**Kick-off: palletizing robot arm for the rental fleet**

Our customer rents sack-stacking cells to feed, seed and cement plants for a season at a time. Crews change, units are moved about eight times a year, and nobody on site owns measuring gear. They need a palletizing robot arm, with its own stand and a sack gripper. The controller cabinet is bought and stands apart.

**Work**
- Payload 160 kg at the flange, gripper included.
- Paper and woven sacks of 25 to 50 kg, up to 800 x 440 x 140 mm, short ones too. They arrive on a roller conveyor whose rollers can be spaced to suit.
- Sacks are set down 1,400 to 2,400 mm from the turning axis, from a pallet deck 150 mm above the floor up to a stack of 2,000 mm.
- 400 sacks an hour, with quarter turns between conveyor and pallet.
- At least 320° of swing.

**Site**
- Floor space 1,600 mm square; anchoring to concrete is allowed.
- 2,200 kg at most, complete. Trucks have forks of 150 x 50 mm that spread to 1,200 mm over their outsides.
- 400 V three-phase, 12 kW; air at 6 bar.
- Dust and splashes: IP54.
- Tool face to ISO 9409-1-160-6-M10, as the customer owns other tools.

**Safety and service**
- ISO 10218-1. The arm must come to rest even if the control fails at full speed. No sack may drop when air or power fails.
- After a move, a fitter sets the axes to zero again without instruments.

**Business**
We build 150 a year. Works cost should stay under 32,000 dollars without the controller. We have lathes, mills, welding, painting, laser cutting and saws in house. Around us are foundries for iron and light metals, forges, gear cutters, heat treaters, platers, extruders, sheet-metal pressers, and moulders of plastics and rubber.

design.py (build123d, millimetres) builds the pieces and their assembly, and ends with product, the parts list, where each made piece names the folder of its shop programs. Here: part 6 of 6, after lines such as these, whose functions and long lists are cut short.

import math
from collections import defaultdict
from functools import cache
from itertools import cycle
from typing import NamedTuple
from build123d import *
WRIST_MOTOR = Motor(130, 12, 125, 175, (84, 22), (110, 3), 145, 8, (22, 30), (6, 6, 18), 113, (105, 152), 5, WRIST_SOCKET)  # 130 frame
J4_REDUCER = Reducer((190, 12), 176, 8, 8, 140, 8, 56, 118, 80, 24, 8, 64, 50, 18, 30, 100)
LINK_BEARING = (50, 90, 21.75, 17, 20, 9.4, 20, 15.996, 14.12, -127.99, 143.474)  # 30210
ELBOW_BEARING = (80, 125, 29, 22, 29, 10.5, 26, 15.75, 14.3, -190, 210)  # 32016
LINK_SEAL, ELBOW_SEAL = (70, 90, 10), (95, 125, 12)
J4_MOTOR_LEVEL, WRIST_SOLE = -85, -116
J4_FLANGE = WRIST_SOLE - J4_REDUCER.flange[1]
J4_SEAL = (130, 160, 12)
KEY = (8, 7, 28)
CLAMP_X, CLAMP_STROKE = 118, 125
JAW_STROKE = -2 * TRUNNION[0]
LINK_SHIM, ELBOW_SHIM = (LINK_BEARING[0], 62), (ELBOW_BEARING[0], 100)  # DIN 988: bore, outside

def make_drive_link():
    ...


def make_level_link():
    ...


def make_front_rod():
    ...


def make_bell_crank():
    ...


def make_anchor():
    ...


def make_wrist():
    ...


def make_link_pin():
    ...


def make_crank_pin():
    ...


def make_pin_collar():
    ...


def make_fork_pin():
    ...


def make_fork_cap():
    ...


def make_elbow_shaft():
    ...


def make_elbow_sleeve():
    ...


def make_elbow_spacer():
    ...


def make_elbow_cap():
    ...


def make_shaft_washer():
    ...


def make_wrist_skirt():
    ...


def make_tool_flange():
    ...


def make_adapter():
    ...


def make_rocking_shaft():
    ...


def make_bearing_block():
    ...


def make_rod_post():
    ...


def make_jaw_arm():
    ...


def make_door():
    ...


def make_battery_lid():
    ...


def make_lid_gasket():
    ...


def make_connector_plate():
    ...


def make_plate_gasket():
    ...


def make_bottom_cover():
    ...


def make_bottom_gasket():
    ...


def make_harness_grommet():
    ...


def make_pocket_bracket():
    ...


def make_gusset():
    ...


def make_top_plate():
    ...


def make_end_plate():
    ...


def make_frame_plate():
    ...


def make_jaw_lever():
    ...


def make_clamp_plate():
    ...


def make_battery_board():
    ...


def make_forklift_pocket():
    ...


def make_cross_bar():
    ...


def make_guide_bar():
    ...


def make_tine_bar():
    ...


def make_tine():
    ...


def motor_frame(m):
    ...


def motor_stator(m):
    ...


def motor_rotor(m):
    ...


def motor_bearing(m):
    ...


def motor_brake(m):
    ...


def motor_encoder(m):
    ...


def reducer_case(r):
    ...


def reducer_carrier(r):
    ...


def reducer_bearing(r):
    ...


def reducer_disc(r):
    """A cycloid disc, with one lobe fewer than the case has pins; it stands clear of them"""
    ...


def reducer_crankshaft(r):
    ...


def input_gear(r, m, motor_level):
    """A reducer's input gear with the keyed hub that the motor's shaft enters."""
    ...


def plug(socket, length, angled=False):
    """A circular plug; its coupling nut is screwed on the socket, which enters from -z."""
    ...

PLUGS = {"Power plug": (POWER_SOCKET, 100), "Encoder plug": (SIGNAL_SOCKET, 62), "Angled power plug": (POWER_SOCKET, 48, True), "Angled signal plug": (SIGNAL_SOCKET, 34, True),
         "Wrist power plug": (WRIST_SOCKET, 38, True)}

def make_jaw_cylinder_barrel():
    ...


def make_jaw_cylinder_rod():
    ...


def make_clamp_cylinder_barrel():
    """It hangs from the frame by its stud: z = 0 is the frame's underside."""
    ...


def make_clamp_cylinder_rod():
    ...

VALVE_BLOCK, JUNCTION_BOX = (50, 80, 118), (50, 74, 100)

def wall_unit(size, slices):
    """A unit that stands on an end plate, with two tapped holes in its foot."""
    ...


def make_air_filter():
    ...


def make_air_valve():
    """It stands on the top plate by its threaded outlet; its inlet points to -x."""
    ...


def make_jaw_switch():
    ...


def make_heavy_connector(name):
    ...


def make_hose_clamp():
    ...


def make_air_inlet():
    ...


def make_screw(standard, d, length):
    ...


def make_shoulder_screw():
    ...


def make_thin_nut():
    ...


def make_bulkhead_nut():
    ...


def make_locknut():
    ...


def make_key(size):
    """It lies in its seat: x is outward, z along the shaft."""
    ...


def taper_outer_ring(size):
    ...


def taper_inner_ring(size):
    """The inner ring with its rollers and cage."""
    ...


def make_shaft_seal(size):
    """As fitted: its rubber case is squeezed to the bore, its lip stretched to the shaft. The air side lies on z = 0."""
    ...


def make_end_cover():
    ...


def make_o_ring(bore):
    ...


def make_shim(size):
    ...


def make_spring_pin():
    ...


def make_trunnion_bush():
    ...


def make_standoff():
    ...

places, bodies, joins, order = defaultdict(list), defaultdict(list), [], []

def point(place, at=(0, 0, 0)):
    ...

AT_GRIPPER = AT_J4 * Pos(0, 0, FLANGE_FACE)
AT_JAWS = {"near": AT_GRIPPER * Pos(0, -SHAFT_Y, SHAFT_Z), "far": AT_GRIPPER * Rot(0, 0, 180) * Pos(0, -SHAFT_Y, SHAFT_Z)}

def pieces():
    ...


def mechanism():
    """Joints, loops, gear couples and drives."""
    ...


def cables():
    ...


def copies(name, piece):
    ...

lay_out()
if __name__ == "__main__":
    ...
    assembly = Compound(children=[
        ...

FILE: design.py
        *copies("Elbow bearing outer ring", taper_outer_ring(ELBOW_BEARING)),  # Elbow bearing outer ring
        *copies("Elbow seal", make_shaft_seal(ELBOW_SEAL)),  # Elbow seal
        *copies("Elbow shaft", make_elbow_shaft()),  # Elbow shaft
        *copies("Elbow sleeve", make_elbow_sleeve()),  # Elbow sleeve
        *copies("Elbow spacer", make_elbow_spacer()),  # Elbow spacer
        *copies("Elbow shim", make_shim(ELBOW_SHIM)),  # Elbow shim
        *copies("Locknut", make_locknut()),  # Locknut
        *copies("Elbow cap", make_elbow_cap()),  # Elbow cap
        *copies("Bell crank", make_bell_crank()),  # Bell crank
        *copies("Link bearing inner ring", taper_inner_ring(LINK_BEARING)),  # Link bearing inner ring
        *copies("Link bearing outer ring", taper_outer_ring(LINK_BEARING)),  # Link bearing outer ring
        *copies("Shaft washer", make_shaft_washer()),  # Shaft washer
        *copies("End cover", make_end_cover()),  # End cover
        *copies("Drive link", make_drive_link()),  # Drive link
        *copies("Pin collar", make_pin_collar()),  # Pin collar
        *copies("Link shim", make_shim(LINK_SHIM)),  # Link shim
        *copies("Crank pin", make_crank_pin()),  # Crank pin
        *copies("Fork pin", make_fork_pin()),  # Fork pin
        *copies("Fork cap", make_fork_cap()),  # Fork cap
        *copies("Anchor", make_anchor()),  # Anchor
        *copies("Level link", make_level_link()),  # Level link
        *copies("Link pin", make_link_pin()),  # Link pin
        *copies("Wrist", make_wrist()),  # Wrist
        *copies("Wrist skirt", make_wrist_skirt()),  # Wrist skirt
        *copies("Tool flange", make_tool_flange()),  # Tool flange
        *copies("J4 reducer case", reducer_case(J4_REDUCER)),  # J4 reducer case
        *copies("J4 reducer carrier", reducer_carrier(J4_REDUCER)),  # J4 reducer carrier
        *copies("J4 reducer bearing", reducer_bearing(J4_REDUCER)),  # J4 reducer bearing
        *copies("J4 reducer disc", reducer_disc(J4_REDUCER)),  # J4 reducer disc
        *copies("J4 reducer crankshaft", reducer_crankshaft(J4_REDUCER)),  # J4 reducer crankshaft
        *copies("O-ring 146", make_o_ring(146)),  # O-ring 146
        *copies("O-ring 100", make_o_ring(100)),  # O-ring 100
        *copies("Flange seal", make_shaft_seal(J4_SEAL)),  # Flange seal
        *copies("Wrist motor rotor", motor_rotor(WRIST_MOTOR)),  # Wrist motor rotor
        *copies("Wrist motor frame", motor_frame(WRIST_MOTOR)),  # Wrist motor frame
        *copies("Wrist motor stator", motor_stator(WRIST_MOTOR)),  # Wrist motor stator
        *copies("Wrist motor brake", motor_brake(WRIST_MOTOR)),  # Wrist motor brake
        *copies("Wrist motor encoder", motor_encoder(WRIST_MOTOR)),  # Wrist motor encoder
        *copies("Wrist motor bearing", motor_bearing(WRIST_MOTOR)),  # Wrist motor bearing
        *copies("Wrist motor key", make_key(WRIST_MOTOR.key)),  # Wrist motor key
        *copies("O-ring 113", make_o_ring(113)),  # O-ring 113

        *copies("J4 reducer input gear", input_gear(J4_REDUCER, WRIST_MOTOR, J4_MOTOR_LEVEL - J4_FLANGE)),  # J4 reducer input gear
        *copies("Hose clamp", make_hose_clamp()),  # Hose clamp
        *copies("Wrist power plug", plug(*PLUGS["Wrist power plug"])),  # Wrist power plug
        *copies("Front rod", make_front_rod()),  # Front rod
        *copies("Top plate", make_top_plate()),  # Top plate
        *copies("End plate", make_end_plate()),  # End plate
        *copies("Valve block", wall_unit(VALVE_BLOCK, 5)),  # Valve block
        *copies("Junction box", wall_unit(JUNCTION_BOX, 1)),  # Junction box
        *copies("Air filter", make_air_filter()),  # Air filter
        *copies("Air valve", make_air_valve()),  # Air valve
        *copies("Frame plate", make_frame_plate()),  # Frame plate
        *copies("Rod post", make_rod_post()),  # Rod post
        *copies("Clamp cylinder barrel", make_clamp_cylinder_barrel()),  # Clamp cylinder barrel
        *copies("Clamp cylinder rod", make_clamp_cylinder_rod()),  # Clamp cylinder rod
        *copies("Thin nut", make_thin_nut()),  # Thin nut
        *copies("Jaw switch", make_jaw_switch()),  # Jaw switch
        *copies("Rocking shaft", make_rocking_shaft()),  # Rocking shaft
        *copies("Key", make_key(KEY)),  # Key
        *copies("Jaw lever", make_jaw_lever()),  # Jaw lever
        *copies("Trunnion bush", make_trunnion_bush()),  # Trunnion bush
        *copies("Jaw cylinder barrel", make_jaw_cylinder_barrel()),  # Jaw cylinder barrel
        *copies("Jaw cylinder rod", make_jaw_cylinder_rod()),  # Jaw cylinder rod
        *copies("Bearing block", make_bearing_block()),  # Bearing block
        *copies("Jaw arm", make_jaw_arm()),  # Jaw arm
        *copies("Cross bar", make_cross_bar()),  # Cross bar
        *copies("Guide bar", make_guide_bar()),  # Guide bar
        *copies("Tine bar", make_tine_bar()),  # Tine bar
        *copies("Tine", make_tine()),  # Tine
        *copies("Spring pin", make_spring_pin()),  # Spring pin
        *copies("Adapter", make_adapter()),  # Adapter
        *copies("Shoulder screw", make_shoulder_screw()),  # Shoulder screw
        *copies("Clamp plate", make_clamp_plate()),  # Clamp plate
        *copies("Harness grommet", make_harness_grommet()),  # Harness grommet
        *copies("Battery lid", make_battery_lid()),  # Battery lid
        *copies("Standoff", make_standoff()),  # Standoff
        *copies("Battery board", make_battery_board()),  # Battery board
        *copies("Connector plate", make_connector_plate()),  # Connector plate
        *copies("Heavy connector", make_heavy_connector("Heavy connector")),  # Heavy connector
        *copies("Signal connector", make_heavy_connector("Signal connector")),  # Signal connector
        *copies("Air inlet", make_air_inlet()),  # Air inlet
        *copies("Bulkhead nut", make_bulkhead_nut()),  # Bulkhead nut
        *copies("Lid gasket", make_lid_gasket()),  # Lid gasket
        *copies("Plate gasket", make_plate_gasket()),  # Plate gasket
        *copies("Bottom gasket", make_bottom_gasket()),  # Bottom gasket
        *copies("Bottom cover", make_bottom_cover()),  # Bottom cover
        *copies("Pocket bracket", make_pocket_bracket()),  # Pocket bracket
        *copies("Forklift pocket", make_forklift_pocket()),  # Forklift pocket
        *copies("Gusset", make_gusset()),  # Gusset
        *copies("Door", make_door()),  # Door
        *copies("Button screw M6x10", make_screw("ISO7380", 6, 10)),  # Button screw M6x10
        *copies("Button screw M6x16", make_screw("ISO7380", 6, 16)),  # Button screw M6x16
        *copies("Button screw M8x16", make_screw("ISO7380", 8, 16)),  # Button screw M8x16
        *copies("Countersunk screw M6x20", make_screw("ISO10642", 6, 20)),  # Countersunk screw M6x20
        *copies("Countersunk screw M8x35", make_screw("ISO10642", 8, 35)),  # Countersunk screw M8x35
        *copies("Countersunk screw M10x25", make_screw("ISO10642", 10, 25)),  # Countersunk screw M10x25
        *copies("Countersunk screw M12x40", make_screw("ISO10642", 12, 40)),  # Countersunk screw M12x40
        *copies("Pan screw M3x6", make_screw("ISO7045", 3, 6)),  # Pan screw M3x6
        *copies("Screw M4x10", make_screw("ISO4762", 4, 10)),  # Screw M4x10
        *copies("Screw M5x12", make_screw("ISO4762", 5, 12)),  # Screw M5x12
        *copies("Screw M5x25", make_screw("ISO4762", 5, 25)),  # Screw M5x25
        *copies("Screw M6x12", make_screw("ISO4762", 6, 12)),  # Screw M6x12
        *copies("Screw M6x30", make_screw("ISO4762", 6, 30)),  # Screw M6x30
        *copies("Screw M6x40", make_screw("ISO4762", 6, 40)),  # Screw M6x40
        *copies("Screw M6x50", make_screw("ISO4762", 6, 50)),  # Screw M6x50
        *copies("Screw M6x55", make_screw("ISO4762", 6, 55)),  # Screw M6x55
        *copies("Screw M8x12", make_screw("ISO4762", 8, 12)),  # Screw M8x12
        *copies("Screw M8x25", make_screw("ISO4762", 8, 25)),  # Screw M8x25
        *copies("Screw M8x35", make_screw("ISO4762", 8, 35)),  # Screw M8x35
        *copies("Screw M8x40", make_screw("ISO4762", 8, 40)),  # Screw M8x40
        *copies("Screw M8x45", make_screw("ISO4762", 8, 45)),  # Screw M8x45
        *copies("Screw M8x50", make_screw("ISO4762", 8, 50)),  # Screw M8x50
        *copies("Screw M8x55", make_screw("ISO4762", 8, 55)),  # Screw M8x55
        *copies("Screw M10x20", make_screw("ISO4762", 10, 20)),  # Screw M10x20
        *copies("Screw M10x35", make_screw("ISO4762", 10, 35)),  # Screw M10x35
        *copies("Screw M10x50", make_screw("ISO4762", 10, 50)),  # Screw M10x50
        *copies("Screw M10x60", make_screw("ISO4762", 10, 60)),  # Screw M10x60
        *copies("Screw M10x65", make_screw("ISO4762", 10, 65)),  # Screw M10x65
        *copies("Screw M10x120", make_screw("ISO4762", 10, 120)),  # Screw M10x120
        *copies("Screw M12x40", make_screw("ISO4762", 12, 40)),  # Screw M12x40
        *copies("Screw M12x45", make_screw("ISO4762", 12, 45)),  # Screw M12x45
        *copies("Screw M12x60", make_screw("ISO4762", 12, 60)),  # Screw M12x60
        *copies("Screw M12x70", make_screw("ISO4762", 12, 70)),  # Screw M12x70
        *copies("Screw M12x80", make_screw("ISO4762", 12, 80)),  # Screw M12x80
        *copies("Screw M12x90", make_screw("ISO4762", 12, 90)),  # Screw M12x90
        *copies("Screw M12x160", make_screw("ISO4762", 12, 160)),  # Screw M12x160
        *copies("Screw M16x35", make_screw("ISO4762", 16, 35)),  # Screw M16x35
        *copies("Screw M16x50", make_screw("ISO4762", 16, 50)),  # Screw M16x50
        *copies("Screw M16x70", make_screw("ISO4762", 16, 70)),  # Screw M16x70
        *copies("Screw M16x140", make_screw("ISO4762", 16, 140)),  # Screw M16x140
        *copies("Screw M20x55", make_screw("ISO4762", 20, 55)),  # Screw M20x55
        *copies("Set screw M8x12", make_screw("ISO4026", 8, 12)),  # Set screw M8x12
        *copies("Set screw M8x25", make_screw("ISO4026", 8, 25)),  # Set screw M8x25
    ])
    SHUT, OPEN = [{f"{side} cylinder": stroke for side in AT_JAWS} for stroke in (0, JAW_STROKE)]
    product = {
        "name": "Four-axis bag palletizing robot, 160 kg", "yearly": 150,
        # Screws, studs and plugs are set with threadlocker, those that enter a gear room with sealant, and the motor plate lies on liquid gasket; none is drawn
        # The cell holder's two rivets, the harness's ties and its braided sleeve, which keeps it off the castings, are not drawn
        "pieces": pieces(), "bodies": dict(bodies), "joins": joins, **mechanism(), "order": order,
        "tools": [{"on": "Tool flange-1", "at": point(AT_GRIPPER), "payload_kg": 98}],  # 160 kg less the gripper that is drawn
        "carries": [{"on": [f"Tine-{k}" for k in range(1, 7)], "newtons": 490},  # a sack of 50 kg
                    {"on": ["Tine-2", "Tine-5"], "newtons": 1215}],  # at worst it lies on the middle pair, in a lift of 1.5 g, and under the clamp's 480 N
        # Supply, from the controller's cabinet (left out) through a power connector and a smaller signal connector on the base:
        #   400 V three-phase, fused and switched: one servo driver an axis; J1 to J3 17.5 A rated and 43 A peak on 4 x 4 mm2 (d 14), J4 4 A and 12 A on 4 x 1.5 mm2 (d 10).
        #   Earth: 6 mm2 (d 5) from the power connector to a screw of its own in the base; the fourth core of each power cable earths its motor and the casting under it.
        #   24 V 4 A for the four brakes: one output each, on a pair in each power cable; they hold without power.
        #   5 V 0.6 A for the four absolute encoders, on their serial cables (d 8), with the thermal protectors' pairs; 4.5 V 0.3 mA from the battery board keeps their count (d 6).
        #   24 V 1 A for inputs and outputs: through the junction box (d 14), two valves, the pressure switch and four jaw switches.
        #   The stop buttons, on cabinet and pendant, and the gate of the cell's fence (left out) open the drivers' contactor and the brakes' relay.
        #   Air, 6 bar: inlet, hose (d 12), shut-off valve, filter regulator; 3 bar: valve block, cylinders. The check valves keep the jaws shut if the air fails. A spare hose ends in a coupling.
        "cables": cables(),
        "show": [{"move": {"J2": 25, "J3": 25, "clamp": CLAMP_STROKE, **OPEN}, "seconds": 1},
                 {"move": {"J2": -10, "J3": 5}, "seconds": 1}, {"move": {**SHUT, "clamp": 60}, "seconds": 0.5},
                 {"move": {"J2": 35, "J3": 55, "J1": -20}, "seconds": 1}, {"move": {"J1": -100, "J4": 190, "J2": 15, "J3": 65}, "seconds": 1.4},
                 {"move": {"J2": -20, "J3": 25}, "seconds": 1}, {"move": {**OPEN, "clamp": CLAMP_STROKE}, "seconds": 0.5},
                 {"move": {"J1": 0, "J2": 0, "J3": 0, "J4": 0, "clamp": 0, **SHUT}, "seconds": 1.6}],
        "stands": False, "mounted": [f"Pedestal foot-{k}" for k in range(1, 5)],  # shimmed level, and anchored to the floor by eight M20
        "spec": {"grams": 2010000, "volts": 400, "watts": 12000, "ip": 54, "mates": [["Tool flange-1", "PCD 160"]]}}
